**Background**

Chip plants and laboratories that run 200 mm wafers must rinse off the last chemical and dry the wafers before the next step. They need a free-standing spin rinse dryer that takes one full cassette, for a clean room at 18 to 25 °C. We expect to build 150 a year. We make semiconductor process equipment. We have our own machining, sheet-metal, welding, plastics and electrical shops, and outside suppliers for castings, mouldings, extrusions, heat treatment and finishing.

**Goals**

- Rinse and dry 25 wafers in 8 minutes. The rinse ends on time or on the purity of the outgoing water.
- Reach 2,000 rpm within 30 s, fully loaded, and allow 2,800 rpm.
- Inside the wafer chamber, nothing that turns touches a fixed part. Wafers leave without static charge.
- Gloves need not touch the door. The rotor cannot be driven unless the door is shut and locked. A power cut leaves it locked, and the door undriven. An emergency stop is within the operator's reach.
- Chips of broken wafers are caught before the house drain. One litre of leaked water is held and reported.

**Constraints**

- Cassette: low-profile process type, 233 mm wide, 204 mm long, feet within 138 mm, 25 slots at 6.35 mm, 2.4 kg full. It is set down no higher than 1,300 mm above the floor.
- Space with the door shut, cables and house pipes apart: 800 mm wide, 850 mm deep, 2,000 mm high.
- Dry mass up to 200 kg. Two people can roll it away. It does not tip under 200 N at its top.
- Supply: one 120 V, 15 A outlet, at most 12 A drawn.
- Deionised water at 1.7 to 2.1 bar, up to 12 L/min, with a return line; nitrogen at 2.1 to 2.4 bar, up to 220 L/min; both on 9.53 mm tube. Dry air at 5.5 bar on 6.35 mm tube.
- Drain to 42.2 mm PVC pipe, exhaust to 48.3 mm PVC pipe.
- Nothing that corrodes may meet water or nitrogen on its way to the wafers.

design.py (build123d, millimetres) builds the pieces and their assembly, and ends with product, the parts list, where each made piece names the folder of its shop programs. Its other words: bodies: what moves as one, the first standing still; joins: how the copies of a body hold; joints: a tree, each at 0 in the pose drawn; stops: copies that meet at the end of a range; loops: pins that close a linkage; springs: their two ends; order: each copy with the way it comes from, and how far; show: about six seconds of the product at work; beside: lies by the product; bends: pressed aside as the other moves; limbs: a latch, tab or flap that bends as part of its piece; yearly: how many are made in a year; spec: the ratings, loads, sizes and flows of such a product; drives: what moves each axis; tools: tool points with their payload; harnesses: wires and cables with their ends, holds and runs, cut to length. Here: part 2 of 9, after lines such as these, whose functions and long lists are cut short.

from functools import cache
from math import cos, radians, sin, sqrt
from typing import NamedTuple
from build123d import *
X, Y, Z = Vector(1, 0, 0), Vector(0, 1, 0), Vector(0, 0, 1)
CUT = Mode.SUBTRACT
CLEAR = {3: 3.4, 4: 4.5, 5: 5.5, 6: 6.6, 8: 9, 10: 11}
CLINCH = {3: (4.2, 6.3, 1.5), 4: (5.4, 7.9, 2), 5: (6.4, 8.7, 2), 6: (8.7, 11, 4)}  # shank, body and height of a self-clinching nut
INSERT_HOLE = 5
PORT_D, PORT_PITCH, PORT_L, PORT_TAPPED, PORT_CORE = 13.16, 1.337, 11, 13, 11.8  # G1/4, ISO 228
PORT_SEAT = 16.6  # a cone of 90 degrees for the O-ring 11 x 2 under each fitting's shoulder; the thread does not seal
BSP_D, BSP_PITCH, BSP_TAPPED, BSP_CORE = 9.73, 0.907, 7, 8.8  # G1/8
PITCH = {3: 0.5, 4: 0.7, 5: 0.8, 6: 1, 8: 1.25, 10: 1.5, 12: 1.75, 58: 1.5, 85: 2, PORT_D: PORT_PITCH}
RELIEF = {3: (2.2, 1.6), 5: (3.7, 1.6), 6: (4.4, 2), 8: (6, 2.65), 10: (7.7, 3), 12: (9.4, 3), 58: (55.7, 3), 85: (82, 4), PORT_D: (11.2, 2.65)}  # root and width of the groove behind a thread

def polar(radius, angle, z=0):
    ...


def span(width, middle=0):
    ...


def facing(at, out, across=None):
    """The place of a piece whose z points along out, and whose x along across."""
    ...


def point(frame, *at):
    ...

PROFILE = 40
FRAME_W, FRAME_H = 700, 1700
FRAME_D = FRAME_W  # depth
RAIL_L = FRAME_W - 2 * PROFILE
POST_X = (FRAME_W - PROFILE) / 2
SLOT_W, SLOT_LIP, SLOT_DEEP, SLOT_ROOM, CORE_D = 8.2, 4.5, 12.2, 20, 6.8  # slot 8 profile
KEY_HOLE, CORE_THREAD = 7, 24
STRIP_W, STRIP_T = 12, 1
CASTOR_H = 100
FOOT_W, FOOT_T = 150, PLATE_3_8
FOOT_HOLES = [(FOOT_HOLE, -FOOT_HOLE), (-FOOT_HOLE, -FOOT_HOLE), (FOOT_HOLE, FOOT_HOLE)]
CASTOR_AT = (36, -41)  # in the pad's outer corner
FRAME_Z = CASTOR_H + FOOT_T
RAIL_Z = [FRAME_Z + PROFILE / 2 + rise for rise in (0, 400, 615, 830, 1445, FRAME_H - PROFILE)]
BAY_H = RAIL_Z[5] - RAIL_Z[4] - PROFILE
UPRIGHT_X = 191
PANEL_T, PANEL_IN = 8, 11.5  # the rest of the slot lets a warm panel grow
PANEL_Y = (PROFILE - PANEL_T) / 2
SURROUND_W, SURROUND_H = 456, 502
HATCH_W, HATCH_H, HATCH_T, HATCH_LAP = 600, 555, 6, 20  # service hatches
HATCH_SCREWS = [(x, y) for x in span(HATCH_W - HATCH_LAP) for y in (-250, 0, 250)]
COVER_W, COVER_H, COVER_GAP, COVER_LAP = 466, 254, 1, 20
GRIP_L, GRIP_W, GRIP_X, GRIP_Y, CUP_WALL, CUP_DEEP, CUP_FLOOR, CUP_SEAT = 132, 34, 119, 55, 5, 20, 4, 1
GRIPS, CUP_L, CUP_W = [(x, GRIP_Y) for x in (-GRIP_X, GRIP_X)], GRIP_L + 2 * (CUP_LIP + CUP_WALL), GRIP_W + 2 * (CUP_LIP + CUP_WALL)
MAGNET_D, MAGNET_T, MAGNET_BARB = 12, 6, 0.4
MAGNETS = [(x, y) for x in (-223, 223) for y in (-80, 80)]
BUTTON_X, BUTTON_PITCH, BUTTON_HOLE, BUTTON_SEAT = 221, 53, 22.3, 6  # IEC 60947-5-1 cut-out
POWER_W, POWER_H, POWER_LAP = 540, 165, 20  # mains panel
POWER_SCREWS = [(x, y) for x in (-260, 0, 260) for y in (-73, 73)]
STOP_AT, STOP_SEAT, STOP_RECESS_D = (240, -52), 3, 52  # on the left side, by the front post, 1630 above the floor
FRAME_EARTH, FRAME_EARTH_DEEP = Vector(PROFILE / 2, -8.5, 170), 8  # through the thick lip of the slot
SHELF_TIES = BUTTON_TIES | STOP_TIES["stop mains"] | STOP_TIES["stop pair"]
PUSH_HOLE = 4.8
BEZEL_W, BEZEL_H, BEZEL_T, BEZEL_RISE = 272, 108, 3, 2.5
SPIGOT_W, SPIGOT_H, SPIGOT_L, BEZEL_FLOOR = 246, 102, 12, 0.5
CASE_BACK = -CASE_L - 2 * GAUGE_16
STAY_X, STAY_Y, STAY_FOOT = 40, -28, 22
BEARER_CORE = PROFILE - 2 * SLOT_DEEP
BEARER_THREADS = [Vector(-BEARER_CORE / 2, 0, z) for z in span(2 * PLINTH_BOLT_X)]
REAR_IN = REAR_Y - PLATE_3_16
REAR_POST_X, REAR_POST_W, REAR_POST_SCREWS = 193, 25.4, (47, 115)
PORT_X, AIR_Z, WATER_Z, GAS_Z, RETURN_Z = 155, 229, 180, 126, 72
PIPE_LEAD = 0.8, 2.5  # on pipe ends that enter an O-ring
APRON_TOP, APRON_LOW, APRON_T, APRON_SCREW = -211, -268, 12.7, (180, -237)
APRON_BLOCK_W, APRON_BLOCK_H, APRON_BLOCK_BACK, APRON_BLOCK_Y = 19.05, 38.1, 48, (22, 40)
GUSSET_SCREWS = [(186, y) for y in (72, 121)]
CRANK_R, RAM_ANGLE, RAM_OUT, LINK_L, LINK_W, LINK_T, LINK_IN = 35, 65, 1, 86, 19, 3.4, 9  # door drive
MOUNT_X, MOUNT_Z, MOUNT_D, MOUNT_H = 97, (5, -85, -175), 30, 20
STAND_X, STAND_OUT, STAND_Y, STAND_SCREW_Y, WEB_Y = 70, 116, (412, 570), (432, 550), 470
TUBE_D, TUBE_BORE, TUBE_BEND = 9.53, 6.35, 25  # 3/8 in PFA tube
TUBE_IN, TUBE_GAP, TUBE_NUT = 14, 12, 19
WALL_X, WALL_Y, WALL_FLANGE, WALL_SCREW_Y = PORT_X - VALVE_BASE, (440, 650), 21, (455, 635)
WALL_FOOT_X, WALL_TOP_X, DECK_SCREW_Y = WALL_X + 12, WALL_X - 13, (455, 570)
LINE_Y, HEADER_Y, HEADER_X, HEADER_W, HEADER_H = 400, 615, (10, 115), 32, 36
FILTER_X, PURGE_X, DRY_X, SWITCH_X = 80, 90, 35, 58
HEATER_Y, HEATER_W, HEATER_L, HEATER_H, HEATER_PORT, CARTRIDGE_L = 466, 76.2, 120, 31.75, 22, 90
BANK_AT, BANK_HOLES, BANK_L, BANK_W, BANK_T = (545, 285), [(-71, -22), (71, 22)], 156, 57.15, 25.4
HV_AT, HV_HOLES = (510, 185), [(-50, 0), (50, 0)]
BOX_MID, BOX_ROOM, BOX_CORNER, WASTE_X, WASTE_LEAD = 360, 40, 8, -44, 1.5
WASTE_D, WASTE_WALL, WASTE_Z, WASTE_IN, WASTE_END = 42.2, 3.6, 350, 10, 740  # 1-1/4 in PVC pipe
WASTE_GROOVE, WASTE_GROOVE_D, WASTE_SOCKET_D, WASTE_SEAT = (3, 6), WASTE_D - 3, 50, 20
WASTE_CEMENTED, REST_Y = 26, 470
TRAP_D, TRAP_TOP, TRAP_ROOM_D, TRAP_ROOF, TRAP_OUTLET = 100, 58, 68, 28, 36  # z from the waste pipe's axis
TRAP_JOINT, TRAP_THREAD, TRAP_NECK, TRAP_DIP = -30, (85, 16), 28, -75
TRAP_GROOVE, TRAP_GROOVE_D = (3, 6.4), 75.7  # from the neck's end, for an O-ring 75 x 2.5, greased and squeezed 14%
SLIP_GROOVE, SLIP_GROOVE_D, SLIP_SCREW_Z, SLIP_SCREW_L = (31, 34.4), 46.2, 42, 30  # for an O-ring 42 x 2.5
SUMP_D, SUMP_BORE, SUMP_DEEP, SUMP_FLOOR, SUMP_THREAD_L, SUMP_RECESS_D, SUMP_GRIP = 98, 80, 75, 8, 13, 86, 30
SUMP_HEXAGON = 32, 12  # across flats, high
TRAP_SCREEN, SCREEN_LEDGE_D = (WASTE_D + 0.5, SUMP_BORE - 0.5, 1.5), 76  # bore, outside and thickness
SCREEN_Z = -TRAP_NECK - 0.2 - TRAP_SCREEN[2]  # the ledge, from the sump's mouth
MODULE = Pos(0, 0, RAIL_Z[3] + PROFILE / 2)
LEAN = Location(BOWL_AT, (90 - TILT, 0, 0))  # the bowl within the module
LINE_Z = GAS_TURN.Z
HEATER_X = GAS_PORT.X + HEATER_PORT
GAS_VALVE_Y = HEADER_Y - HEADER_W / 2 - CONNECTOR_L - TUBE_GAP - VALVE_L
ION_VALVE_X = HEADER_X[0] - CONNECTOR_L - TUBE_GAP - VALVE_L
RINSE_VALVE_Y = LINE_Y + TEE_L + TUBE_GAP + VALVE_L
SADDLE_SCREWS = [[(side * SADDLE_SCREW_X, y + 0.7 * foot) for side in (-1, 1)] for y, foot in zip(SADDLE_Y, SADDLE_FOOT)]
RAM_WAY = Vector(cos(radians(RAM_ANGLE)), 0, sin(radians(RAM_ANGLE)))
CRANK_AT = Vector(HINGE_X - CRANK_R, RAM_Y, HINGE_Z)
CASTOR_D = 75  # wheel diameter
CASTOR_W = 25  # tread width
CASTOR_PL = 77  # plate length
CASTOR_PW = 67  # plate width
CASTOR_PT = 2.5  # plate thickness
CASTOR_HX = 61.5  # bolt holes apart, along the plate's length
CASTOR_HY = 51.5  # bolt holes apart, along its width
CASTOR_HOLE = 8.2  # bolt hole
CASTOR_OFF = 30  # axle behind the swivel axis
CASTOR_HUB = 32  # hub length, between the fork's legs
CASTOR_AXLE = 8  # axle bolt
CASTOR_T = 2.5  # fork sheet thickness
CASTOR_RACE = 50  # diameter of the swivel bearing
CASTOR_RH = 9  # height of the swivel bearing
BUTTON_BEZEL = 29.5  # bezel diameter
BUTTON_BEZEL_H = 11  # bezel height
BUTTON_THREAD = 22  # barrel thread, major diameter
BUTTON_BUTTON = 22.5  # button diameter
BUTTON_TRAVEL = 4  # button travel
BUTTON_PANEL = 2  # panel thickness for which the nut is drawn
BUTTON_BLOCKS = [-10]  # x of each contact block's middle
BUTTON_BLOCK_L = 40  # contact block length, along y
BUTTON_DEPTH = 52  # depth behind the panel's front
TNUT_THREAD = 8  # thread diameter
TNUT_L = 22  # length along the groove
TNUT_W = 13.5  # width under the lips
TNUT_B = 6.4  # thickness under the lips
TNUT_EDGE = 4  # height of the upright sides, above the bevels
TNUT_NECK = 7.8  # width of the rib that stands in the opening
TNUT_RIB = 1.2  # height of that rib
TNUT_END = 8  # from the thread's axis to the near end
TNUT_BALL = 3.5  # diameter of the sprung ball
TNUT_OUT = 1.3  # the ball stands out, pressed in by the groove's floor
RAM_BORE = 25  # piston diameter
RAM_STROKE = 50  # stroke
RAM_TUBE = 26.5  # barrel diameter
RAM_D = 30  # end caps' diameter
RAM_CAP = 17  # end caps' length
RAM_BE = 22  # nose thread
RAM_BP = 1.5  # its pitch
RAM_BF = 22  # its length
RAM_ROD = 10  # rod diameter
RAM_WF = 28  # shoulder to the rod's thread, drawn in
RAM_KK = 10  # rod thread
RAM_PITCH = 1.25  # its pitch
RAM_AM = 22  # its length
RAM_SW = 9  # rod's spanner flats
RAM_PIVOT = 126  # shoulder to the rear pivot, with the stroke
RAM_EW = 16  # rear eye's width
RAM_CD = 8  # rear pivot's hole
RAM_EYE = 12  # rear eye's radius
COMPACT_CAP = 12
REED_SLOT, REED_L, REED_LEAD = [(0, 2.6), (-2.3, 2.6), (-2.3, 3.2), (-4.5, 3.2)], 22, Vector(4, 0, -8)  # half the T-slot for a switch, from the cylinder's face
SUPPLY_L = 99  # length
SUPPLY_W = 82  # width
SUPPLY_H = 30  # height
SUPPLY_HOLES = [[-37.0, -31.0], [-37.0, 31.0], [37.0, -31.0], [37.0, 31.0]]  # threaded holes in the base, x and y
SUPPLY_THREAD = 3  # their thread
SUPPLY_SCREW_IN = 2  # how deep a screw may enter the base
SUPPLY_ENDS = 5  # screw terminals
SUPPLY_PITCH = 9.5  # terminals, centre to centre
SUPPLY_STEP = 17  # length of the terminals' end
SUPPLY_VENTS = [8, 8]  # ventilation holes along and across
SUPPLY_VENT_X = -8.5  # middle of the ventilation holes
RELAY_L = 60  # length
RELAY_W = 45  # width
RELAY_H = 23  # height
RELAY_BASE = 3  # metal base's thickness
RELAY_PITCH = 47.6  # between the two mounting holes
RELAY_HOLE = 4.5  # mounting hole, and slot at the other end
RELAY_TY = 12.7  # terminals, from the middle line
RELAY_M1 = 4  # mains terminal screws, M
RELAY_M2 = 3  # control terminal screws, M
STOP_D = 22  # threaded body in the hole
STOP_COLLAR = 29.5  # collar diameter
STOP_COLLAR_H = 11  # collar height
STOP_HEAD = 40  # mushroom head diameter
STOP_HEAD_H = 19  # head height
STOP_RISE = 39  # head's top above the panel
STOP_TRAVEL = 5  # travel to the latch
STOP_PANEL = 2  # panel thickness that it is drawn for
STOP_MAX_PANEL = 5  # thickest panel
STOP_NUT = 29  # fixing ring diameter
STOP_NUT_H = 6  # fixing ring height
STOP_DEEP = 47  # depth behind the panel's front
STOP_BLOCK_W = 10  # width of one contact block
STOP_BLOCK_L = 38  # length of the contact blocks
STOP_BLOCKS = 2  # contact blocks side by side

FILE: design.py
STOP_SCREW = 5.5  # head of a terminal screw, turned from behind

RAM_PORTS = (-RAM_CAP / 2, RAM_EYE - RAM_PIVOT + RAM_CAP / 2)
RAM_L = RAM_PIVOT + RAM_OUT + RAM_WF + RAM_AM - LINK_IN + LINK_L
PIVOT_AT = CRANK_AT - RAM_WAY * RAM_L
PIVOT_SEAT = point(LEAN, PIVOT_AT - Y * (RAM_EW / 2 + 0.2))
PIVOT_SCREWS = [(PIVOT_SEAT.X + x, PIVOT_SEAT.Y) for x in span(42)]
PAN_SCREWS = [*SADDLE_SCREWS[0], *SADDLE_SCREWS[1], *PIVOT_SCREWS,
              *[(side * APRON_SCREW[0], y) for side in (-1, 1) for y in APRON_BLOCK_Y],
              *[(side * REAR_POST_X, REAR_IN - REAR_POST_W / 2) for side in (-1, 1)],
              *[(side * x, y) for side in (-1, 1) for x, y in GUSSET_SCREWS]]
STAND_SCREWS = [(side * MOUNT_X, y) for side in (-1, 1) for y in STAND_SCREW_Y]
WALL_SCREWS = [(side * WALL_FOOT_X, y) for side in (-1, 1) for y in WALL_SCREW_Y]
DECK_SCREWS = [(side * WALL_TOP_X, y) for side in (-1, 1) for y in DECK_SCREW_Y]
VALVES = [facing((PORT_X, RINSE_VALVE_Y, WATER_Z), X, -Y), facing((PURGE_X, GAS_VALVE_Y, LINE_Z), Z, -Y),
          facing((DRY_X, GAS_VALVE_Y, LINE_Z), Z, -Y), facing((ION_VALVE_X, HEADER_Y, LINE_Z), Z, -X)]
VALVE_NAMES = ["rinse valve", "purge valve", "dry valve", "ioniser valve"]
HEADER, HEATER = Pos(0, HEADER_Y, LINE_Z), Pos(HEATER_X, HEATER_Y, LINE_Z)
BANK, HV_UNIT = facing((-WALL_X, *BANK_AT), -X, Y), facing((-WALL_X, *HV_AT), -X, Y)


# ================================================================ features
def block(xs, ys, zs, mode=Mode.ADD):
    with Locations((sum(xs) / 2, sum(ys) / 2, sum(zs) / 2)):
        Box(abs(xs[1] - xs[0]), abs(ys[1] - ys[0]), abs(zs[1] - zs[0]), mode=mode)


def boss(d, places, along, length, mode=Mode.ADD):
    with Locations(*[facing(at, along) for at in places]):
        Cylinder(d / 2, length, align=(Align.CENTER, Align.CENTER, Align.MIN), mode=mode)


def drill(d, places, along, depth):
    boss(d, places, along, depth, CUT)


def tap(d, places, along, depth):
    """Blind tapped holes, drilled three pitches deeper than the thread."""
    drill(d, places, along, depth)
    drill(round(d - PITCH[d] + 0.01, 1), places, along, depth + 3 * PITCH[d])


def pointed(d, places, along, depth):
    """Holes whose drill point shows, because it ends in another hollow."""
    drill(d, places, along, depth)
    with Locations(*[facing(Vector(at) + along * depth, along) for at in places]):
        Cone(d / 2, 0, 0.3 * d, align=(Align.CENTER, Align.CENTER, Align.MIN), mode=CUT)


def pipe_port(places, along):
    drill(PORT_D, places, along, PORT_TAPPED)
    pointed(PORT_CORE, places, along, PORT_TAPPED + 1.5 * PORT_PITCH)
    with Locations(*[facing(at, along) for at in places]):
        Cone(PORT_SEAT / 2, PORT_CORE / 2, (PORT_SEAT - PORT_CORE) / 2, align=(Align.CENTER, Align.CENTER, Align.MIN), mode=CUT)


def countersink(d, places, along, depth):
    """Clearance holes for ISO 10642 screws."""
    drill(CLEAR[d], places, along, depth)
    with Locations(*[facing(at, along) for at in places]):
        Cone(1.12 * d, d / 2, 0.62 * d, align=(Align.CENTER, Align.CENTER, Align.MIN), mode=CUT)


def level(places, z):
    return [Vector(*tuple(at)[:2], z) for at in places]


def both_sides(half):
    return [*half, *[(x, -y) for x, y in half[::-1]]]


def outline(corners, plane=Plane.XY):
    with BuildSketch(plane) as sketch:
        with BuildLine():
            Polyline(*corners, close=True)
        make_face()
    return sketch.sketch


def turn(*profile, mode=Mode.ADD):
    """Revolves a profile of (diameter, z) about z."""
    revolve(outline([(d / 2, z) for d, z in profile], Plane.XZ), Axis.Z, mode=mode)


def stud(d, length, z=0, way=-1):
    """The profile of a threaded end, from its tip to the relief at its shoulder z."""
    root, wide = RELIEF[d]
    return [(across, z + way * out) for across, out in ((0, length), (root, length), (d, length - (d - root) / 2), (d, wide), (root, wide), (root, 0))]


def lead_in(d, z):
    """Tapers the upper end of a pipe."""
    turn((d, z - PIPE_LEAD[1]), (d, z), (d - 2 * PIPE_LEAD[0], z), mode=CUT)


def hexagon(flats, z, height, mode=Mode.ADD):
    with BuildSketch(Plane.XY.offset(z)) as sketch:
        RegularPolygon(flats / 2, 6, major_radius=False)
    extrude(sketch.sketch, height, mode=mode)


def pads(windows, radius, plane=Plane.XY, grow=0):
    """Rounded rectangles of (x, y, width, height)."""
    with BuildSketch(plane) as sketch:
        for x, y, wide, high in windows:
            with Locations((x, y)):
                RectangleRounded(wide + 2 * grow, high + 2 * grow, radius + grow)
    return sketch.sketch


def slots(places, length, width, plane=Plane.XY, angle=0):
    with BuildSketch(plane) as sketch:
        with Locations(*places):
            SlotOverall(length, width, rotation=angle)
    return sketch.sketch


def folded(corners, thick, plane, inside=1):
    """The section of a sheet along its middle line, bent to an inside radius of so many thicknesses."""
    corners = [Vector(*at) for at in corners]
    ways = [(b - a).normalized() for a, b in zip(corners, corners[1:])]
    with BuildSketch(plane) as sketch:
        with BuildLine():
            ends = []
            for side in (-thick / 2, thick / 2):
                start = last = corners[0] + Z.cross(ways[0]) * side
                for at, before, after in zip(corners[1:], ways, ways[1:]):
                    reach = (inside + 0.5) * thick * (after - before).length / (after + before).length
                    enter, leave = at - before * reach + Z.cross(before) * side, at + after * reach + Z.cross(after) * side
                    if (enter - last).length > 1e-6:
                        Line(last, enter)
                    TangentArc(enter, leave, tangent=before)
                    last = leave
                end = corners[-1] + Z.cross(ways[-1]) * side
                Line(last, end)
                ends.append((start, end))
            for pair in zip(*ends):
                Line(*pair)
        make_face()
    return sketch.sketch


def wrap(radius, thick, zs, start, sweep_angle):
    """A sheet curved about z, from the angle start."""
    section = outline([(radius, zs[0]), (radius + thick, zs[0]), (radius + thick, zs[1]), (radius, zs[1])], Plane(Rot(0, 0, start) * Location(Plane.XZ)))
    revolve(section, Axis.Z, sweep_angle)


def tube_ends(*ends):
    """Compression nuts for 3/8 in tube at (mouth, way out)."""
    for mouth, way in ends:
        boss(TUBE_NUT, [mouth], -way, TUBE_IN + 2)
        drill(TUBE_D, [mouth], -way, TUBE_IN)


# ================================================================ standard parts
CAP_HEAD = {3: 5.5, 4: 7, 5: 8.5, 6: 10, 8: 13}
CAP_KEY = {3: 2.5, 4: 3, 5: 4, 6: 5, 8: 6}
LOW_KEY = {3: 2, 4: 2.5, 5: 3, 6: 4, 8: 5}
DOME_HEAD = {3: 5.7, 4: 7.6, 5: 9.5, 6: 10.5, 8: 14}


@cache
def make_cap_screw(d, length):
    with BuildPart() as screw:
        turn((0, -length), (0.8 * d, -length), (d, 0.1 * d - length), (d, 0), (CAP_HEAD[d], 0), (CAP_HEAD[d], 0.9 * d), (CAP_HEAD[d] - 0.2 * d, d), (0, d))
        hexagon(CAP_KEY[d], d, -0.55 * d, CUT)
    return screw.part


@cache
def make_button_screw(d, length):
    rim, high = DOME_HEAD[d] / 2, 0.55 * d
    with BuildPart() as screw:
        with BuildSketch(Plane.XZ):
            with BuildLine():
                Polyline((0.42 * d, high), (0, high), (0, -length), (0.4 * d, -length), (d / 2, 0.1 * d - length), (d / 2, 0), (rim, 0), (rim, 0.15 * high))
                RadiusArc((rim, 0.15 * high), (0.42 * d, high), -1.2 * rim)
            make_face()
        revolve(axis=Axis.Z)
        hexagon(LOW_KEY[d], high, -0.35 * d, CUT)
    return screw.part


@cache
def make_flat_screw(d, length):
    with BuildPart() as screw:
        turn((0, -length), (0.8 * d, -length), (d, 0.1 * d - length), (d, -0.62 * d), (2.24 * d, 0), (0, 0))
        hexagon(LOW_KEY[d], 0, -0.4 * d, CUT)
    return screw.part


@cache
def make_set_screw(d, length):
    with BuildPart() as screw:
        turn((0, -length), (0.7 * d, -length), (d, 0.15 * d - length), (d, 0), (0, 0))
        hexagon(d / 2, 0, -0.6 * d, CUT)
    return screw.part


@cache
def make_nut(d, flats, high):
    with BuildPart() as nut:
        hexagon(flats, 0, high)
        turn((d, 0), (0.95 * flats, 0), (1.2 * flats, 0.07 * flats), (1.2 * flats, high - 0.07 * flats), (0.95 * flats, high), (d, high), mode=Mode.INTERSECT)
    return nut.part


@cache
def make_washer(bore, outside, thick):
    with BuildPart() as washer:
        turn((bore, 0), (outside, 0), (outside, thick), (bore, thick))
    return washer.part


@cache
def make_dowel(d, length):
    with BuildPart() as dowel:
        boss(d, [(0, 0, 0)], Z, length)
        chamfer(dowel.edges().filter_by(GeomType.CIRCLE), 0.3)
    return dowel.part


def make_insert():
    with BuildPart() as insert:
        turn((4, 0), (INSERT_HOLE, 0), (INSERT_HOLE, -6), (4, -6))
    return insert.part


def make_lock_nut(d, flats, steel, high):
    with BuildPart() as nut:
        add(make_nut(d, flats, steel))
        turn((d, steel), (0.94 * flats, steel), (0.8 * flats, high), (d, high))
    return nut.part


def make_catch():
    """A magnet in a sleeve whose two barbs bite in the panel."""
    barbs = [corner for z in (1.5, 3.5) for corner in ((MAGNET_D, z), (MAGNET_D + MAGNET_BARB, z), (MAGNET_D, z + 1.5))]
    with BuildPart() as catch:
        turn((0, 0), (MAGNET_D, 0), *barbs, (MAGNET_D - 1, MAGNET_T), (0, MAGNET_T))
    return catch.part


def make_clinch_nut(d):
    shank, body, high = CLINCH[d]
    with BuildPart() as nut:
        turn((d, -0.9), (shank, -0.9), (shank, 0), (body, 0), (body, high), (d, high))
    return nut.part


def make_o_ring(bore, cord):
    with BuildPart() as ring:
        Torus((bore + cord) / 2, cord / 2)
    return ring.part


def make_key(wide, high, length):
    with BuildPart() as key:
        extrude(slots([(0, 0)], length, wide), high)
    return key.part


def make_bearing_ring(size, outer):
    bore, outside, wide = size
    race = bore + 0.32 * (outside - bore)
    return make_washer(race + 0.6, outside, wide) if outer else make_washer(bore, race, wide)


# ================================================================ bought units
def make_castor_plate():
    with BuildPart() as plate:
        with Locations((0, 0, -CASTOR_PT / 2)):
            Box(CASTOR_PL, CASTOR_PW, CASTOR_PT)
        fillet(plate.edges().filter_by(Axis.Z), 2.5 * CASTOR_PT)
        with GridLocations(CASTOR_HX, CASTOR_HY, 2, 2):
            Hole(CASTOR_HOLE / 2)
        with Locations((0, 0, -CASTOR_PT)):  # upper ball race
            Cone(0.36 * CASTOR_RACE, 0.46 * CASTOR_RACE, 0.45 * CASTOR_RH, rotation=(180, 0, 0), align=(Align.CENTER, Align.CENTER, Align.MIN))
        floor = CASTOR_PT + CASTOR_RH + CASTOR_T
        with Locations((0, 0, -floor / 2 - 0.2)):  # king pin, riveted under the fork
            Cylinder(CASTOR_AXLE / 2 + 1, floor + 0.4 - CASTOR_PT)
        with Locations((0, 0, -floor - 0.2)):
            Cone(0.8 * CASTOR_AXLE + 1, 0.6 * CASTOR_AXLE, 0.3 * CASTOR_AXLE, rotation=(180, 0, 0), align=(Align.CENTER, Align.CENTER, Align.MIN))
        Cylinder(0.8 * CASTOR_AXLE, CASTOR_PT, mode=Mode.SUBTRACT)  # the pin's head lies sunk in the plate
    return plate.part


def make_castor_fork():
    top, axle = -CASTOR_PT - CASTOR_RH, CASTOR_D / 2 - CASTOR_H
    with BuildPart() as fork:
        with BuildSketch(Plane.YZ):  # bent sheet: a crown and two legs
            with Locations((0, top - CASTOR_H)):
                RectangleRounded(CASTOR_HUB + 2 * CASTOR_T, 2 * CASTOR_H, 2.5 * CASTOR_T)
                RectangleRounded(CASTOR_HUB, 2 * CASTOR_H - 2 * CASTOR_T, 1.5 * CASTOR_T, mode=Mode.SUBTRACT)
        extrude(amount=2 * CASTOR_D, both=True)
        with BuildSketch(Plane.XZ):  # outline from the side
            with Locations((-CASTOR_OFF, axle)):
                Circle(1.3 * CASTOR_AXLE)
            with Locations((0, top - CASTOR_RH / 2)):
                Rectangle(CASTOR_RACE, CASTOR_RH)
            with Locations((-CASTOR_OFF - 0.2 * CASTOR_D, axle + 0.49 * CASTOR_D + 6)):
                Circle(5)
            make_hull()
        extrude(amount=CASTOR_D, both=True, mode=Mode.INTERSECT)
        with Locations((-CASTOR_RACE / 2 - CASTOR_D, 0, top)):  # the crown is open above the pedal
            Box(2 * CASTOR_D, CASTOR_HUB, 6 * CASTOR_T, mode=Mode.SUBTRACT)
        with Locations((0, 0, top)):  # lower ball race
            Cone(CASTOR_RACE / 2, 0.46 * CASTOR_RACE, 0.5 * CASTOR_RH, align=(Align.CENTER, Align.CENTER, Align.MIN))
        with Locations((0, 0, top)):
            Cylinder(CASTOR_AXLE / 2 + 1.1, 3 * CASTOR_RH, mode=Mode.SUBTRACT)
        with Locations(Location((-CASTOR_OFF, 0, axle), (90, 0, 0))):
            Cylinder(CASTOR_AXLE / 2, CASTOR_HUB + 2 * CASTOR_T + 1.6 * CASTOR_AXLE)
        for side in (-1, 1):  # bolt head and nut
            with BuildSketch(Plane((-CASTOR_OFF, side * (CASTOR_HUB / 2 + CASTOR_T), axle), (1, 0, 0), (0, side, 0))):
                RegularPolygon(0.8 * CASTOR_AXLE, 6, major_radius=False)
            extrude(amount=0.65 * CASTOR_AXLE)
        with Locations(Location((-CASTOR_OFF - 0.2 * CASTOR_D, 0, axle + 0.49 * CASTOR_D + 6), (90, 0, 0))):
            Cylinder(2.5, CASTOR_HUB + 2 * CASTOR_T + 2)  # the pedal's rivet
    return fork.part


def make_castor_wheel():
    with BuildPart() as wheel:
        with Locations(Location((-CASTOR_OFF, 0, CASTOR_D / 2 - CASTOR_H), (90, 0, 0))):
            Cylinder(CASTOR_D / 2, CASTOR_W)
        fillet(wheel.edges().filter_by(GeomType.CIRCLE), 0.16 * CASTOR_W)
        for side in (-1, 1):
            with Locations(Location((-CASTOR_OFF, side * CASTOR_W / 2, CASTOR_D / 2 - CASTOR_H), (90, 0, 0))):
                Cylinder(0.38 * CASTOR_D, 0.06 * CASTOR_W, mode=Mode.SUBTRACT)  # the rim lies in from the tread
                Cylinder(0.33 * CASTOR_D, 0.6 * CASTOR_W, mode=Mode.SUBTRACT)
        with Locations(Location((-CASTOR_OFF, 0, CASTOR_D / 2 - CASTOR_H), (90, 0, 0))):
            Cylinder(0.9 * CASTOR_AXLE + 2, CASTOR_HUB - 0.4)
            Cylinder(CASTOR_AXLE / 2 + 0.1, 2 * CASTOR_HUB, mode=Mode.SUBTRACT)
    return wheel.part


def make_castor_pedal():
    x, z = -CASTOR_OFF - 0.2 * CASTOR_D, 0.99 * CASTOR_D - CASTOR_H + 6  # its rivet in the fork
    tip = -CASTOR_OFF - CASTOR_D / 2 - 12.7  # short, so that castors trailing outward stay within 800
    with BuildPart() as pedal:
        with BuildSketch(Plane.XZ):
            with Locations((x, z)):
                Circle(4)
            with Locations((x - 0.18 * CASTOR_D, z - 2)):
                Circle(1.3)
            make_hull()
        extrude(amount=CASTOR_HUB / 2 - 0.4, both=True)
        with BuildSketch(Plane.XZ):  # tread plate for the foot
            with Locations((x - 0.18 * CASTOR_D, z - 2), (tip, z - 0.1 * CASTOR_D)):
                Circle(1.3)
            make_hull()
        extrude(amount=CASTOR_HUB / 2 - 0.4, both=True)
        with Locations(Location((x, 0, z), (90, 0, 0))):
            Cylinder(2.6, 2 * CASTOR_HUB, mode=Mode.SUBTRACT)
    return pedal.part


def make_button_barrel():
    with BuildPart() as barrel:
        with Locations((0, 0, BUTTON_BEZEL_H / 2)):
            Cylinder(BUTTON_BEZEL / 2, BUTTON_BEZEL_H)
        chamfer(barrel.edges().sort_by(Axis.Z)[-1], 2.2)
        with Locations((0, 0, -9)):
            Cylinder(BUTTON_THREAD / 2, 18)
        with Locations((0, 0, 1)):
            Cylinder(BUTTON_BUTTON / 2 + 0.15, 20, align=(Align.CENTER, Align.CENTER, Align.MIN), mode=Mode.SUBTRACT)
        with Locations((0, BUTTON_THREAD / 2, -0.8)):
            Box(3, 2.4, 1.6)  # key for the notch in the panel
    return barrel.part


def make_button_cap():
    with BuildPart() as button:
        with Locations((0, 0, 1.2 + BUTTON_TRAVEL)):
            Cylinder(BUTTON_BUTTON / 2, BUTTON_BEZEL_H - 1.2 - BUTTON_TRAVEL, align=(Align.CENTER, Align.CENTER, Align.MIN))
        fillet(button.edges().sort_by(Axis.Z)[-1], 0.8)
    return button.part


def make_button_nut():
    with BuildPart() as nut:
        with BuildSketch(Plane.XY.offset(-BUTTON_PANEL)):
            Circle(14)
            with PolarLocations(14, 12):
                Circle(1, mode=Mode.SUBTRACT)  # grips for the ring spanner
            Circle(BUTTON_THREAD / 2 + 0.05, mode=Mode.SUBTRACT)
        extrude(amount=-5)
    return nut.part


def make_button_blocks():
    with BuildPart() as blocks:
        with BuildSketch(Plane.XY.offset(-14)):
            RectangleRounded(30, BUTTON_BLOCK_L, 2)  # collar that clips on the barrel
        extrude(amount=-10)
        with Locations((0, 0, -14)):
            Cylinder(BUTTON_THREAD / 2 + 0.05, 8, mode=Mode.SUBTRACT)
        with Locations(*[(x, 0, -12 - BUTTON_DEPTH / 2) for x in BUTTON_BLOCKS]):
            Box(9.6, BUTTON_BLOCK_L - 2, BUTTON_DEPTH - 24)
        with Locations(*[(x, s * (BUTTON_BLOCK_L / 2 - 6), -BUTTON_DEPTH) for x in BUTTON_BLOCKS for s in (-1, 1)]):
            Cylinder(3.3, 8, mode=Mode.SUBTRACT)  # terminal screws
        with Locations(*[(x, s * (BUTTON_BLOCK_L / 2 - 6), -BUTTON_DEPTH + 3) for x in BUTTON_BLOCKS for s in (-1, 1)]):
            Cylinder(2.8, 2.4)
            Box(6, 0.8, 1.2, align=(Align.CENTER, Align.CENTER, Align.MAX), mode=Mode.SUBTRACT)
    return blocks.part


def make_slot_nut():
    low = TNUT_W / 2 - (TNUT_B - TNUT_EDGE)  # half the width of the underside, between 45 degree bevels
    with BuildPart() as nut:
        with BuildSketch(Plane.YZ.offset(-TNUT_END)):
            with BuildLine():
                Polyline((-TNUT_W / 2, 0), (-TNUT_W / 2, -TNUT_EDGE), (-low, -TNUT_B), (low, -TNUT_B), (TNUT_W / 2, -TNUT_EDGE), (TNUT_W / 2, 0),
                         (TNUT_NECK / 2, 0), (TNUT_NECK / 2, TNUT_RIB), (-TNUT_NECK / 2, TNUT_RIB), (-TNUT_NECK / 2, 0), close=True)
            make_face()
        extrude(amount=TNUT_L)
        with Locations((TNUT_L - TNUT_END - TNUT_BALL / 2 - 0.6, 0, TNUT_BALL / 2 - TNUT_B - TNUT_OUT)):
            Sphere(TNUT_BALL / 2)  # the sprung ball, which presses on the groove's floor
        Cylinder(TNUT_THREAD / 2, 4 * TNUT_B, mode=Mode.SUBTRACT)
    return nut.part


def make_ram_body():
    end = RAM_EYE - RAM_PIVOT  # rear cap's face
    with BuildPart() as body:
        with Locations((0, 0, -RAM_CAP / 2), (0, 0, end + RAM_CAP / 2)):
            Cylinder(RAM_D / 2, RAM_CAP)
        chamfer(body.edges(), 0.5)
        with Locations((0, 0, end / 2)):
            Cylinder(RAM_TUBE / 2, -end - RAM_CAP)
        with Locations((0, 0, -RAM_CAP + 1), (0, 0, end + RAM_CAP - 1)):
            Cylinder(RAM_TUBE / 2 + 0.5, 4)  # barrel rolled into the caps
        with Locations((0, 0, RAM_BF / 2)):
            Cylinder(RAM_BE / 2, RAM_BF)
        chamfer(body.edges().group_by(Axis.Z)[-1], RAM_BP * 0.6)
        with Locations((0, 0, end - RAM_EYE / 2)):
            Box(RAM_EW, 2 * RAM_EYE, RAM_EYE)
        with Locations(Location((0, 0, -RAM_PIVOT), (0, 90, 0))):
            Cylinder(RAM_EYE, RAM_EW)
            Cylinder(RAM_CD / 2, 2 * RAM_EW, mode=Mode.SUBTRACT)
        with Locations((0, 0, end / 2)):
            Cylinder(RAM_BORE / 2, -end - 2 * RAM_CAP, mode=Mode.SUBTRACT)
        with Locations((0, 0, RAM_BF - RAM_CAP)):
            Cylinder(RAM_ROD / 2 + 0.1, 2 * RAM_BF, mode=Mode.SUBTRACT)
        with Locations(Location((0, RAM_D / 2, -RAM_CAP / 2), (90, 0, 0)), Location((0, RAM_D / 2, end + RAM_CAP / 2), (90, 0, 0))):
            Cylinder(BSP_D / 2, 10, mode=Mode.SUBTRACT)
    return body.part


def make_ram_rod():
    low = RAM_EYE - RAM_PIVOT + RAM_CAP + 0.1
    with BuildPart() as rod:
        with Locations((0, 0, low)):
            Cylinder(RAM_BORE / 2 - 0.1, -RAM_CAP - RAM_STROKE - low - 0.1, align=(Align.CENTER, Align.CENTER, Align.MIN))  # piston
            Cylinder(RAM_ROD / 2, RAM_WF - low, align=(Align.CENTER, Align.CENTER, Align.MIN))
        flat = RAM_WF - RAM_BF - 0.5
        with Locations((RAM_SW, 0, RAM_WF - flat / 2), (-RAM_SW, 0, RAM_WF - flat / 2)):
            Box(RAM_SW, RAM_ROD, flat, mode=Mode.SUBTRACT)  # spanner flats
        with Locations((0, 0, RAM_WF + RAM_AM / 2)):
            Cylinder(RAM_KK / 2, RAM_AM)
        chamfer(rod.edges().group_by(Axis.Z)[-1], RAM_PITCH * 0.6)
    return rod.part


def compact_body(size):
    with BuildPart() as body:
        with BuildSketch():
            RectangleRounded(size.side, size.side, 0.1 * size.side)
            with PolarLocations(size.side / 2, 3, angular_range=270):
                Polygon(*both_sides(REED_SLOT), align=None, mode=CUT)
            with GridLocations(size.holes_apart, size.holes_apart, 2, 2):
                Circle(size.hole / 2, mode=CUT)
        extrude(amount=size.length)
        drill(5, size.ports, Y, 4.5)
        drill(size.rod + 0.2, [Z * size.length], -Z, size.length - COMPACT_CAP)
        drill(size.rod + 4, [Z * size.length], -Z, 1)  # the rod seal's seat
    return body.part


def compact_rod(size):
    with BuildPart() as rod:
        boss(size.rod, [size.tip], -Z, size.tip.Z - COMPACT_CAP - 0.5)
        chamfer(rod.faces().sort_by(Axis.Z)[-1].edges(), 0.5)
        for side in (-1, 1):  # flats for a spanner
            block((side * (size.rod - 1) / 2, side * size.rod), span(size.rod), (size.length + 1, size.tip.Z), CUT)
        drill(size.rod_thread, [size.tip], -Z, size.rod_tapped)
    return rod.part


def make_reed_switch():
    """It slides along z into the T-slot, where its own screw clamps it."""
    with BuildPart() as switch:
        extrude(outline(both_sides([(x, y - 0.05) for x, y in REED_SLOT])), REED_L / 2, both=True)
        boss(4.5, [REED_LEAD], -X, REED_LEAD.X)
        boss(2.5, [Z * -REED_LEAD.Z], X, 0.6)
    return switch.part


def make_power_supply():
    edge = SUPPLY_L / 2 - SUPPLY_STEP  # the cover ends here, the terminals begin
    side = -SUPPLY_W / 2 + 3 + SUPPLY_ENDS * SUPPLY_PITCH / 2  # middle of the terminals
    low = Align.CENTER, Align.CENTER, Align.MIN
    with BuildPart() as supply:
        with Locations((-SUPPLY_STEP / 2, 0, 0)):
            Box(SUPPLY_L - SUPPLY_STEP, SUPPLY_W, SUPPLY_H, align=low)
        Box(SUPPLY_L, SUPPLY_W, 1.5, align=low)
        with Locations((edge + SUPPLY_STEP / 2 - 1, side, 0)):
            Box(SUPPLY_STEP - 2, SUPPLY_ENDS * SUPPLY_PITCH + 1.5, SUPPLY_H - 13, align=low)
        with Locations(*[(edge + SUPPLY_STEP / 2 - 1, side + (k - SUPPLY_ENDS / 2) * SUPPLY_PITCH, 0) for k in range(SUPPLY_ENDS + 1)]):
            Box(SUPPLY_STEP - 2, 1.5, SUPPLY_H - 5, align=low)
        with Locations(*[(edge + SUPPLY_STEP / 2, side + (k + 0.5 - SUPPLY_ENDS / 2) * SUPPLY_PITCH, SUPPLY_H - 13) for k in range(SUPPLY_ENDS)]):
            Cylinder(SUPPLY_PITCH * 0.35, 2.5, align=low)  # terminal screws
        with Locations(*[(edge + SUPPLY_STEP / 2, side + (k + 0.5 - SUPPLY_ENDS / 2) * SUPPLY_PITCH, SUPPLY_H - 10.5) for k in range(SUPPLY_ENDS)]):
            Box(SUPPLY_PITCH * 0.6, 1, 1.6, mode=Mode.SUBTRACT)
        with Locations(Location((edge, SUPPLY_W / 2 - 5, SUPPLY_H / 2), (0, 90, 0))):
            Cylinder(2.5, 4, align=low)  # trims the output voltage
        with Locations((SUPPLY_VENT_X, 0, SUPPLY_H)):
            with GridLocations(8, 8, *SUPPLY_VENTS):
                Cylinder(2.5, 2, mode=Mode.SUBTRACT)
        with Locations(*[(x, y, 0) for x, y in SUPPLY_HOLES]):
            Cylinder(SUPPLY_THREAD / 2, SUPPLY_SCREW_IN, align=low, mode=Mode.SUBTRACT)
    return supply.part


def make_power_supply_cover():
    edge = SUPPLY_L / 2 - SUPPLY_STEP
    with BuildPart() as cover:
        with Locations((edge + 0.3, -SUPPLY_W / 2 + 3 + SUPPLY_ENDS * SUPPLY_PITCH / 2, SUPPLY_H - 0.5)):
            Box(SUPPLY_STEP - 0.3, SUPPLY_ENDS * SUPPLY_PITCH + 1.5, 1.2, align=(Align.MIN, Align.CENTER, Align.MAX))
        with Locations((SUPPLY_L / 2, -SUPPLY_W / 2 + 3 + SUPPLY_ENDS * SUPPLY_PITCH / 2, SUPPLY_H - 0.5)):
            Box(1.2, SUPPLY_ENDS * SUPPLY_PITCH + 1.5, 7, align=(Align.MAX, Align.CENTER, Align.MAX))
    return cover.part


def make_relay_base():
    with BuildPart() as base:
        with Locations((0, 0, RELAY_BASE / 2)):
            Box(RELAY_L, RELAY_W, RELAY_BASE)
        fillet(base.edges().filter_by(Axis.Z), 2)
        with Locations((-RELAY_PITCH / 2, 0, RELAY_BASE), (RELAY_PITCH / 2, 0, RELAY_BASE)):
            Hole(RELAY_HOLE / 2)
        with Locations((RELAY_PITCH / 2 + 10, 0, RELAY_BASE / 2)):
            Box(20, RELAY_HOLE, RELAY_BASE, mode=Mode.SUBTRACT)
    return base.part


def make_relay_body():
    tall = RELAY_H - RELAY_BASE
    seat = RELAY_BASE + 0.55 * tall  # the terminals' level
    with BuildPart() as body:
        with Locations((0, 0, RELAY_BASE + tall / 2)):
            Box(RELAY_L - 1, RELAY_W - 1, tall)
        fillet(body.edges().filter_by(Axis.Z), 2)
        fillet(body.faces().sort_by(Axis.Z)[-1].edges(), 0.8)
        for end in (-1, 1):
            with Locations((end * RELAY_PITCH / 2, 0, RELAY_BASE + tall / 2)):  # room for the mounting screw's head
                Cylinder(RELAY_HOLE + 0.5, tall, mode=Mode.SUBTRACT)
            with Locations((end * (RELAY_PITCH / 2 + 10), 0, RELAY_BASE + tall / 2)):
                Box(20, 2 * RELAY_HOLE + 1, tall, mode=Mode.SUBTRACT)
            with Locations(*[(end * (RELAY_PITCH / 2 + 3), side * RELAY_TY, seat + 10) for side in (-1, 1)]):
                Box(17, 11, 20, mode=Mode.SUBTRACT)
        with Locations((8, 0, RELAY_H)):
            Cylinder(1.5, 2, mode=Mode.SUBTRACT)
    return body.part

def make_relay_terminals():
    seat = RELAY_BASE + 0.55 * (RELAY_H - RELAY_BASE)
    with BuildPart() as terminals:
        for end, size in ((-1, RELAY_M1), (1, RELAY_M2)):
            for side in (-1, 1):
                with Locations((end * (RELAY_PITCH / 2 + 0.5), side * RELAY_TY, seat + 0.5)):
                    Box(10, 9, 1)
                with Locations((end * (RELAY_PITCH / 2 + 0.5), side * RELAY_TY, seat + 1 + 0.35 * size)):
                    Cylinder(size, 0.7 * size)
                with Locations((end * (RELAY_PITCH / 2 + 0.5), side * RELAY_TY, seat + 1 + 0.7 * size)):
                    Box(0.3 * size, 1.3 * size, 0.6 * size, mode=Mode.SUBTRACT)
                    Box(1.3 * size, 0.3 * size, 0.6 * size, mode=Mode.SUBTRACT)
    return terminals.part


def make_relay_lamp():
    with BuildPart() as lamp:
        with Locations((8, 0, RELAY_H - 0.5)):
            Cylinder(1.5, 1)
    return lamp.part


def make_stop_body():
    with BuildPart() as body:
        Cylinder(STOP_COLLAR / 2, STOP_COLLAR_H, align=(Align.CENTER, Align.CENTER, Align.MIN))
        fillet(body.edges().group_by(Axis.Z)[-1], 1.2)
        Cylinder(STOP_D / 2, STOP_MAX_PANEL + STOP_NUT_H + 2, rotation=(180, 0, 0), align=(Align.CENTER, Align.CENTER, Align.MIN))
        with Locations((0, 0, STOP_COLLAR_H)):
            Cylinder(0.41 * STOP_D + 0.15, 2 * STOP_TRAVEL + 2, mode=Mode.SUBTRACT)  # the head's stem slides here
    return body.part


def make_stop_head():
    with BuildPart() as head:
        with Locations((0, 0, STOP_RISE - STOP_HEAD_H / 2)):
            Cylinder(STOP_HEAD / 2, STOP_HEAD_H)
        fillet(head.edges().group_by(Axis.Z)[-1], 0.5 * STOP_HEAD_H)
        fillet(head.edges().group_by(Axis.Z)[0], 1.5)
        with Locations((0, 0, STOP_COLLAR_H - 0.8)):
            Cylinder(0.41 * STOP_D, STOP_RISE - STOP_COLLAR_H - 2, align=(Align.CENTER, Align.CENTER, Align.MIN))
        with BuildSketch(Plane.XY.offset(STOP_RISE)):  # arrows that show the way to turn
            for a in (0, 120, 240):
                SlotArc(CenterArc((0, 0), 0.19 * STOP_HEAD, a, 60), 0.035 * STOP_HEAD)
                with Locations(Location((0.19 * STOP_HEAD * cos(radians(a)), 0.19 * STOP_HEAD * sin(radians(a)), 0), (0, 0, a + 30))):
                    RegularPolygon(0.07 * STOP_HEAD, 3)
        extrude(amount=-0.7, mode=Mode.SUBTRACT)
    return head.part


def make_stop_nut():
    with BuildPart() as nut:
        with Locations((0, 0, -STOP_PANEL - STOP_NUT_H / 2)):
            Cylinder(STOP_NUT / 2, STOP_NUT_H)
            with PolarLocations(STOP_NUT / 2, 12):
                Cylinder(0.05 * STOP_NUT, STOP_NUT_H, mode=Mode.SUBTRACT)
            Cylinder(STOP_D / 2, STOP_NUT_H, mode=Mode.SUBTRACT)
    return nut.part


def make_stop_contacts():
    top = -STOP_MAX_PANEL - STOP_NUT_H - 2
    with BuildPart() as contacts:
        with Locations((0, 0, top - 3)):
            Box(STOP_COLLAR, STOP_COLLAR, 6)  # coupling on the body's end
        fillet(contacts.edges().filter_by(Axis.Z), 2)
        with Locations((0, 0, (top - 6 - STOP_DEEP) / 2)):
            with GridLocations(STOP_BLOCK_W, 0, STOP_BLOCKS, 1):
                Box(STOP_BLOCK_W - 0.3, STOP_BLOCK_L, STOP_DEEP + top - 6)
        with GridLocations(STOP_BLOCK_W, STOP_BLOCK_L, STOP_BLOCKS, 2):
            with Locations((0, 0, 8 - STOP_DEEP)):
                Box(4.5, 12, 4.5, mode=Mode.SUBTRACT)  # the wire goes in at the block's end
        with GridLocations(STOP_BLOCK_W, STOP_BLOCK_L - 10, STOP_BLOCKS, 2):
            with Locations((0, 0, -STOP_DEEP)):
                Cylinder(STOP_SCREW / 2 + 0.5, 6, mode=Mode.SUBTRACT)
            with Locations((0, 0, 2.2 - STOP_DEEP)):
                Cylinder(STOP_SCREW / 2, 2.4)  # terminal screw, sunk
            with Locations((0, 0, 1 - STOP_DEEP)):
                Box(STOP_SCREW, 1, 1.6, mode=Mode.SUBTRACT)
    return contacts.part


# ================================================================ cabinet
@cache
def profile_section():
    face = PROFILE / 2
    half = [(STRIP_W / 2 + 0.1, face), (STRIP_W / 2 + 0.1, face - STRIP_T), (SLOT_W / 2, face - STRIP_T), (SLOT_W / 2, face - SLOT_LIP),
            (SLOT_ROOM / 2, face - SLOT_LIP), (SLOT_ROOM / 2, SLOT_ROOM / 2 + 2.5), (face - SLOT_DEEP - 2.5, face - SLOT_DEEP)]
    with BuildSketch() as section:
        RectangleRounded(PROFILE, PROFILE, 2)
        Circle(CORE_D / 2, mode=CUT)
        with PolarLocations(0, 4):
            Polygon(*[(-x, y) for x, y in half], *half[::-1], align=None, mode=CUT)
        with GridLocations(30, 30, 2, 2):
            RectangleRounded(6, 6, 1, mode=CUT)
    return section.sketch


def profile_bar(length):
    """A length of profile about z, its core tapped M8 at both ends."""
    extrude(profile_section(), length / 2, both=True)
    for end in (-1, 1):
        drill(8, [(0, 0, end * length / 2)], Z * -end, CORE_THREAD)


def make_post():
    middle = FRAME_Z + FRAME_H / 2
    with BuildPart() as post:
        profile_bar(FRAME_H)
        for way in (X, Y):  # holes for the key, under the slot strips
            drill(KEY_HOLE, [Z * (z - middle) - way * PROFILE / 2 for z in RAIL_Z], way, PROFILE)
    return post.part


def make_rail():
    with BuildPart() as rail:
        profile_bar(RAIL_L)
    return rail.part


def make_drilled_rail():
    with BuildPart() as rail:
        profile_bar(RAIL_L)
        drill(KEY_HOLE, [(-PROFILE / 2, 0, z) for z in (-UPRIGHT_X, UPRIGHT_X)], X, PROFILE)
    return rail.part


def make_earthed_rail():
    with BuildPart() as rail:
        profile_bar(RAIL_L)
        drill(4, [FRAME_EARTH], -X, FRAME_EARTH_DEEP)
        pointed(3.3, [FRAME_EARTH], -X, FRAME_EARTH_DEEP + 3 * PITCH[4])
    return rail.part


def make_bearer():
    """Its core is tapped for the module's bolts, which go in from above."""
    with BuildPart() as bearer:
        profile_bar(RAIL_L)
        drill(6, BEARER_THREADS, X, BEARER_CORE)
    return bearer.part


def make_upright():
    with BuildPart() as upright:
        profile_bar(BAY_H)
    return upright.part


def slot_strip(length):
    leg, barb = SLOT_W / 2 - 0.05, -SLOT_LIP - 0.05
    half = [(STRIP_W / 2, 0), (STRIP_W / 2, -STRIP_T), (leg, -STRIP_T), (leg, barb), (leg + 0.45, barb), (leg - 0.4, barb - 2), (leg - STRIP_T, barb - 2), (leg - STRIP_T, -STRIP_T)]
    with BuildPart() as strip:
        extrude(outline([*[(-x, y) for x, y in half], *half[::-1]]), length / 2, both=True)
    return strip.part


def make_post_strip():
    return slot_strip(FRAME_H)


def make_rail_strip():
    return slot_strip(RAIL_L)


def make_upright_strip():
    return slot_strip(BAY_H)


def bay(low, high):
    return RAIL_Z[high] - RAIL_Z[low] - PROFILE


def panel_blank(wide, high):
    """A panel for an opening of that size; its outer face lies on z = 0."""
    block(span(wide + 2 * PANEL_IN), span(high + 2 * PANEL_IN), (-PANEL_T, 0))


def plain_panel(wide, high):
    with BuildPart() as panel:
        panel_blank(wide, high)
    return panel.part


def make_blank_panel():
    return plain_panel(RAIL_L, BAY_H)


def make_stop_panel():
    with BuildPart() as panel:
        panel_blank(RAIL_L, BAY_H)
        drill(BUTTON_HOLE, [STOP_AT], -Z, PANEL_T)
        drill(STOP_RECESS_D, [(*STOP_AT, -STOP_SEAT)], -Z, PANEL_T)
    return panel.part


def make_middle_panel():
    return plain_panel(2 * UPRIGHT_X - PROFILE, BAY_H)


def make_small_panel():
    return plain_panel(POST_X - UPRIGHT_X - PROFILE, BAY_H)


def make_lower_side_panel():
    return plain_panel(RAIL_L, bay(0, 3))


def make_upper_side_panel():
    with BuildPart() as panel:
        panel_blank(RAIL_L, bay(3, 4))
        extrude(pads([(0, 0, HATCH_W - 2 * HATCH_LAP, HATCH_H - 2 * HATCH_LAP)], 6), -PANEL_T, mode=CUT)
        drill(INSERT_HOLE, HATCH_SCREWS, -Z, PANEL_T)
    return panel.part


def make_side_hatch():
    """Opens on the shroud's screws and, with the shroud drawn out at the rear, on filter, valves and module bolts."""
    with BuildPart() as hatch:
        extrude(pads([(0, 0, HATCH_W, HATCH_H)], 6), -HATCH_T)
        drill(CLEAR[4], HATCH_SCREWS, -Z, HATCH_T)
    return hatch.part


def make_lower_rear_panel():
    with BuildPart() as panel:
        panel_blank(RAIL_L, bay(0, 3))
        drill(WASTE_D + 0.4, [(-WASTE_X, WASTE_Z - (RAIL_Z[0] + RAIL_Z[3]) / 2, 0)], -Z, PANEL_T)
    return panel.part


def make_surround_panel():
    sill = -bay(3, 4) / 2
    with BuildPart() as panel:
        panel_blank(RAIL_L, bay(3, 4))
        extrude(pads([(0, sill, SURROUND_W, 2 * SURROUND_H)], 3.5), -PANEL_T, mode=CUT)
    return panel.part


def make_control_panel():
    buttons = [Vector(BUTTON_X, BEZEL_RISE + k * BUTTON_PITCH) for k in (1, 0, -1)]
    with BuildPart() as panel:
        panel_blank(RAIL_L, BAY_H)
        extrude(pads([(0, BEZEL_RISE, SPIGOT_W + 12, SPIGOT_H + 0.4)], 3.5), -PANEL_T, mode=CUT)
        drill(BUTTON_HOLE, buttons, -Z, PANEL_T)
        extrude(slots([at + Y * 10 for at in buttons], 8, 3.4, angle=90), -PANEL_T, mode=CUT)
        drill(36, level(buttons, -BUTTON_SEAT), -Z, PANEL_T)
    return panel.part


def make_upper_rear_panel():
    with BuildPart() as panel:
        panel_blank(RAIL_L, BAY_H)
        extrude(pads([(0, 0, POWER_W - 2 * POWER_LAP, POWER_H - 2 * POWER_LAP)], 6), -PANEL_T, mode=CUT)
        drill(INSERT_HOLE, POWER_SCREWS, -Z, PANEL_T)
    return panel.part


def make_access_panel():
    with BuildPart() as panel:
        panel_blank(RAIL_L, bay(0, 1))
        extrude(pads([(0, 0, COVER_W, COVER_H)], 2.5, grow=COVER_GAP), -PANEL_T, mode=CUT)
    return panel.part


def make_cover_frame():
    with BuildPart() as frame:
        extrude(pads([(0, 0, COVER_W + 2 * COVER_LAP, COVER_H + 2 * COVER_LAP)], 6), -PANEL_T)
        extrude(pads([(0, 0, COVER_W - 2 * COVER_LAP, COVER_H - 2 * COVER_LAP)], 6), -PANEL_T, mode=CUT)
        drill(MAGNET_D, MAGNETS, -Z, MAGNET_T)
    return frame.part


def make_access_cover():
    with BuildPart() as cover:
        extrude(pads([(0, 0, COVER_W, COVER_H)], 2.5), -PANEL_T)
        extrude(slots(GRIPS, GRIP_L, GRIP_W), -PANEL_T, mode=CUT)
        extrude(slots(GRIPS, CUP_L + 0.3, CUP_W + 0.3, plane=Plane.XY.offset(-PANEL_T)), CUP_SEAT, mode=CUT)
        drill(MAGNET_D, level(MAGNETS, -PANEL_T), Z, MAGNET_T)
    return cover.part


def make_finger_cup():
    with BuildPart() as cup:
        extrude(slots([(0, 0)], CUP_L, CUP_W), -CUP_DEEP)
        extrude(slots([(0, 0)], CUP_L - 2 * CUP_WALL, CUP_W - 2 * CUP_WALL), CUP_FLOOR - CUP_DEEP, mode=CUT)
    return cup.part


def level_blank():
    """A lying panel, notched round the posts."""
    with BuildSketch() as plan:
        Rectangle(RAIL_L + 2 * PANEL_IN, RAIL_L - 4)
        Rectangle(RAIL_L - 4, RAIL_L + 2 * PANEL_IN)
        fillet(plan.vertices().sort_by_distance((0, 0, 0))[:4], 3.5)
    extrude(plan.sketch, PANEL_T / 2, both=True)


def make_level_panel():  # floor and roof
    with BuildPart() as panel:
        level_blank()
    return panel.part


def make_shelf():
    with BuildPart() as shelf:
        level_blank()
        drill(INSERT_HOLE, [(x, PANEL_Y - CASE_BACK + STAY_FOOT - FRAME_D / 2, PANEL_T / 2) for x in (-STAY_X, STAY_X)], -Z, PANEL_T)
        drill(PUSH_HOLE, [(x, y - FRAME_D / 2, PANEL_T / 2) for x, y, _ in SHELF_TIES.values()], -Z, PANEL_T)
    return shelf.part


def castor_holes():
    return [point(Pos(*CASTOR_AT), x, y) for x in span(CASTOR_HX) for y in span(CASTOR_HY)]


def make_castor_pad():
    with BuildPart() as pad:
        extrude(pads([(0, 0, FOOT_W, FOOT_W)], 2), FOOT_T)
        countersink(8, FOOT_HOLES[:1], Z, FOOT_T)
        drill(CLEAR[8], FOOT_HOLES[1:], Z, FOOT_T)
        drill(8, castor_holes(), Z, FOOT_T)
    return pad.part


def make_drain_spigot():
    """Plugs into the drain box with an O-ring and hangs by its neck in the keeper; the down pipe is cemented into its socket."""
    bore, groove, (near, far) = WASTE_D - 2 * WASTE_WALL, WASTE_GROOVE_D, WASTE_GROOVE
    shoulder, mouth = WASTE_IN + 4, WASTE_SEAT + WASTE_CEMENTED
    with BuildPart() as spigot:
        turn((bore, 0), (WASTE_D - 1, 0), (WASTE_D, -1), (WASTE_D, -near), (groove, -near), (groove, -far), (WASTE_D, -far),
             (WASTE_D, -WASTE_IN), (groove, -WASTE_IN), (groove, -shoulder),
             (WASTE_SOCKET_D, -shoulder), (WASTE_SOCKET_D, -mouth), (WASTE_D + 0.1, -mouth), (WASTE_D + 0.1, -WASTE_SEAT), (bore, -WASTE_SEAT))
    return spigot.part


def make_down_pipe():
    return make_washer(WASTE_D - 2 * WASTE_WALL, WASTE_D, MODULE.position.Z + WASTE_IN - WASTE_SEAT - WASTE_Z - TRAP_DIP)


def make_waste_pipe():
    return make_washer(WASTE_D - 2 * WASTE_WALL, WASTE_D, WASTE_END - BOX_MID - TRAP_OUTLET)


def make_trap_head():
    """The down pipe dips through it, and the water that stands below the outlet shuts the drain's air out of the bowl."""
    (thread, length), nose, end = TRAP_THREAD, SUMP_BORE - 0.2, TRAP_JOINT - TRAP_NECK
    near, far = (end + rise for rise in TRAP_GROOVE)
    with BuildPart() as head:
        turn((TRAP_ROOM_D, end), (nose - 2, end), (nose, end + 1), (nose, TRAP_JOINT - length), *stud(thread, length, TRAP_JOINT)[1:], (TRAP_D, TRAP_JOINT), (TRAP_D, TRAP_TOP - 10),
             (TRAP_D - 20, TRAP_TOP), (WASTE_D + 0.1, TRAP_TOP), (WASTE_D + 0.1, TRAP_ROOF), (TRAP_ROOM_D, TRAP_ROOF))
        turn((TRAP_GROOVE_D, near), (SUMP_BORE, near), (SUMP_BORE, far), (TRAP_GROOVE_D, far), mode=CUT)
        drill(SLIP_GROOVE_D, [Z * SLIP_GROOVE[0]], Z, SLIP_GROOVE[1] - SLIP_GROOVE[0])
        drill(6, [Z * SLIP_SCREW_Z], -Y, TRAP_D / 2)  # slackened, and the keeper off, the down pipe drops out of the module, which then slides out at the rear
        drill(WASTE_D + 0.1, [Y * TRAP_OUTLET], Y, TRAP_D / 2)
        drill(WASTE_D - 2 * WASTE_WALL, [(0, 0, 0)], Y, TRAP_OUTLET)
    return head.part


def make_trap_sump():
    """Keeps the chips of broken wafers, and is unscrewed by hand or spanner behind the access cover."""
    thread, bottom = TRAP_THREAD[0], -SUMP_DEEP - SUMP_FLOOR
    step = -SUMP_THREAD_L - RELIEF[thread][1]
    with BuildPart() as sump:
        turn((0, bottom), (SUMP_D, bottom), (SUMP_D, 0), (thread, 0), (thread, -SUMP_THREAD_L), (SUMP_RECESS_D, -SUMP_THREAD_L), (SUMP_RECESS_D, step), (SUMP_BORE + 2, step),
             (SUMP_BORE, step - 2), (SUMP_BORE, SCREEN_Z), (SCREEN_LEDGE_D, SCREEN_Z), (SCREEN_LEDGE_D, -SUMP_DEEP), (0, -SUMP_DEEP))
        drill(20, [polar(SUMP_D / 2 + 7, 30 * k, bottom) for k in range(12)], Z, SUMP_GRIP)
        hexagon(SUMP_HEXAGON[0], bottom, -SUMP_HEXAGON[1])
    return sump.part


def make_pipe_rest():
    with BuildPart() as rest:
        block(span(70), (RAIL_Z[0] + PANEL_T / 2 - WASTE_Z, 35), (0, 20))
        drill(WASTE_D + 0.2, [(0, 0, 0)], Z, 20)
    return rest.part
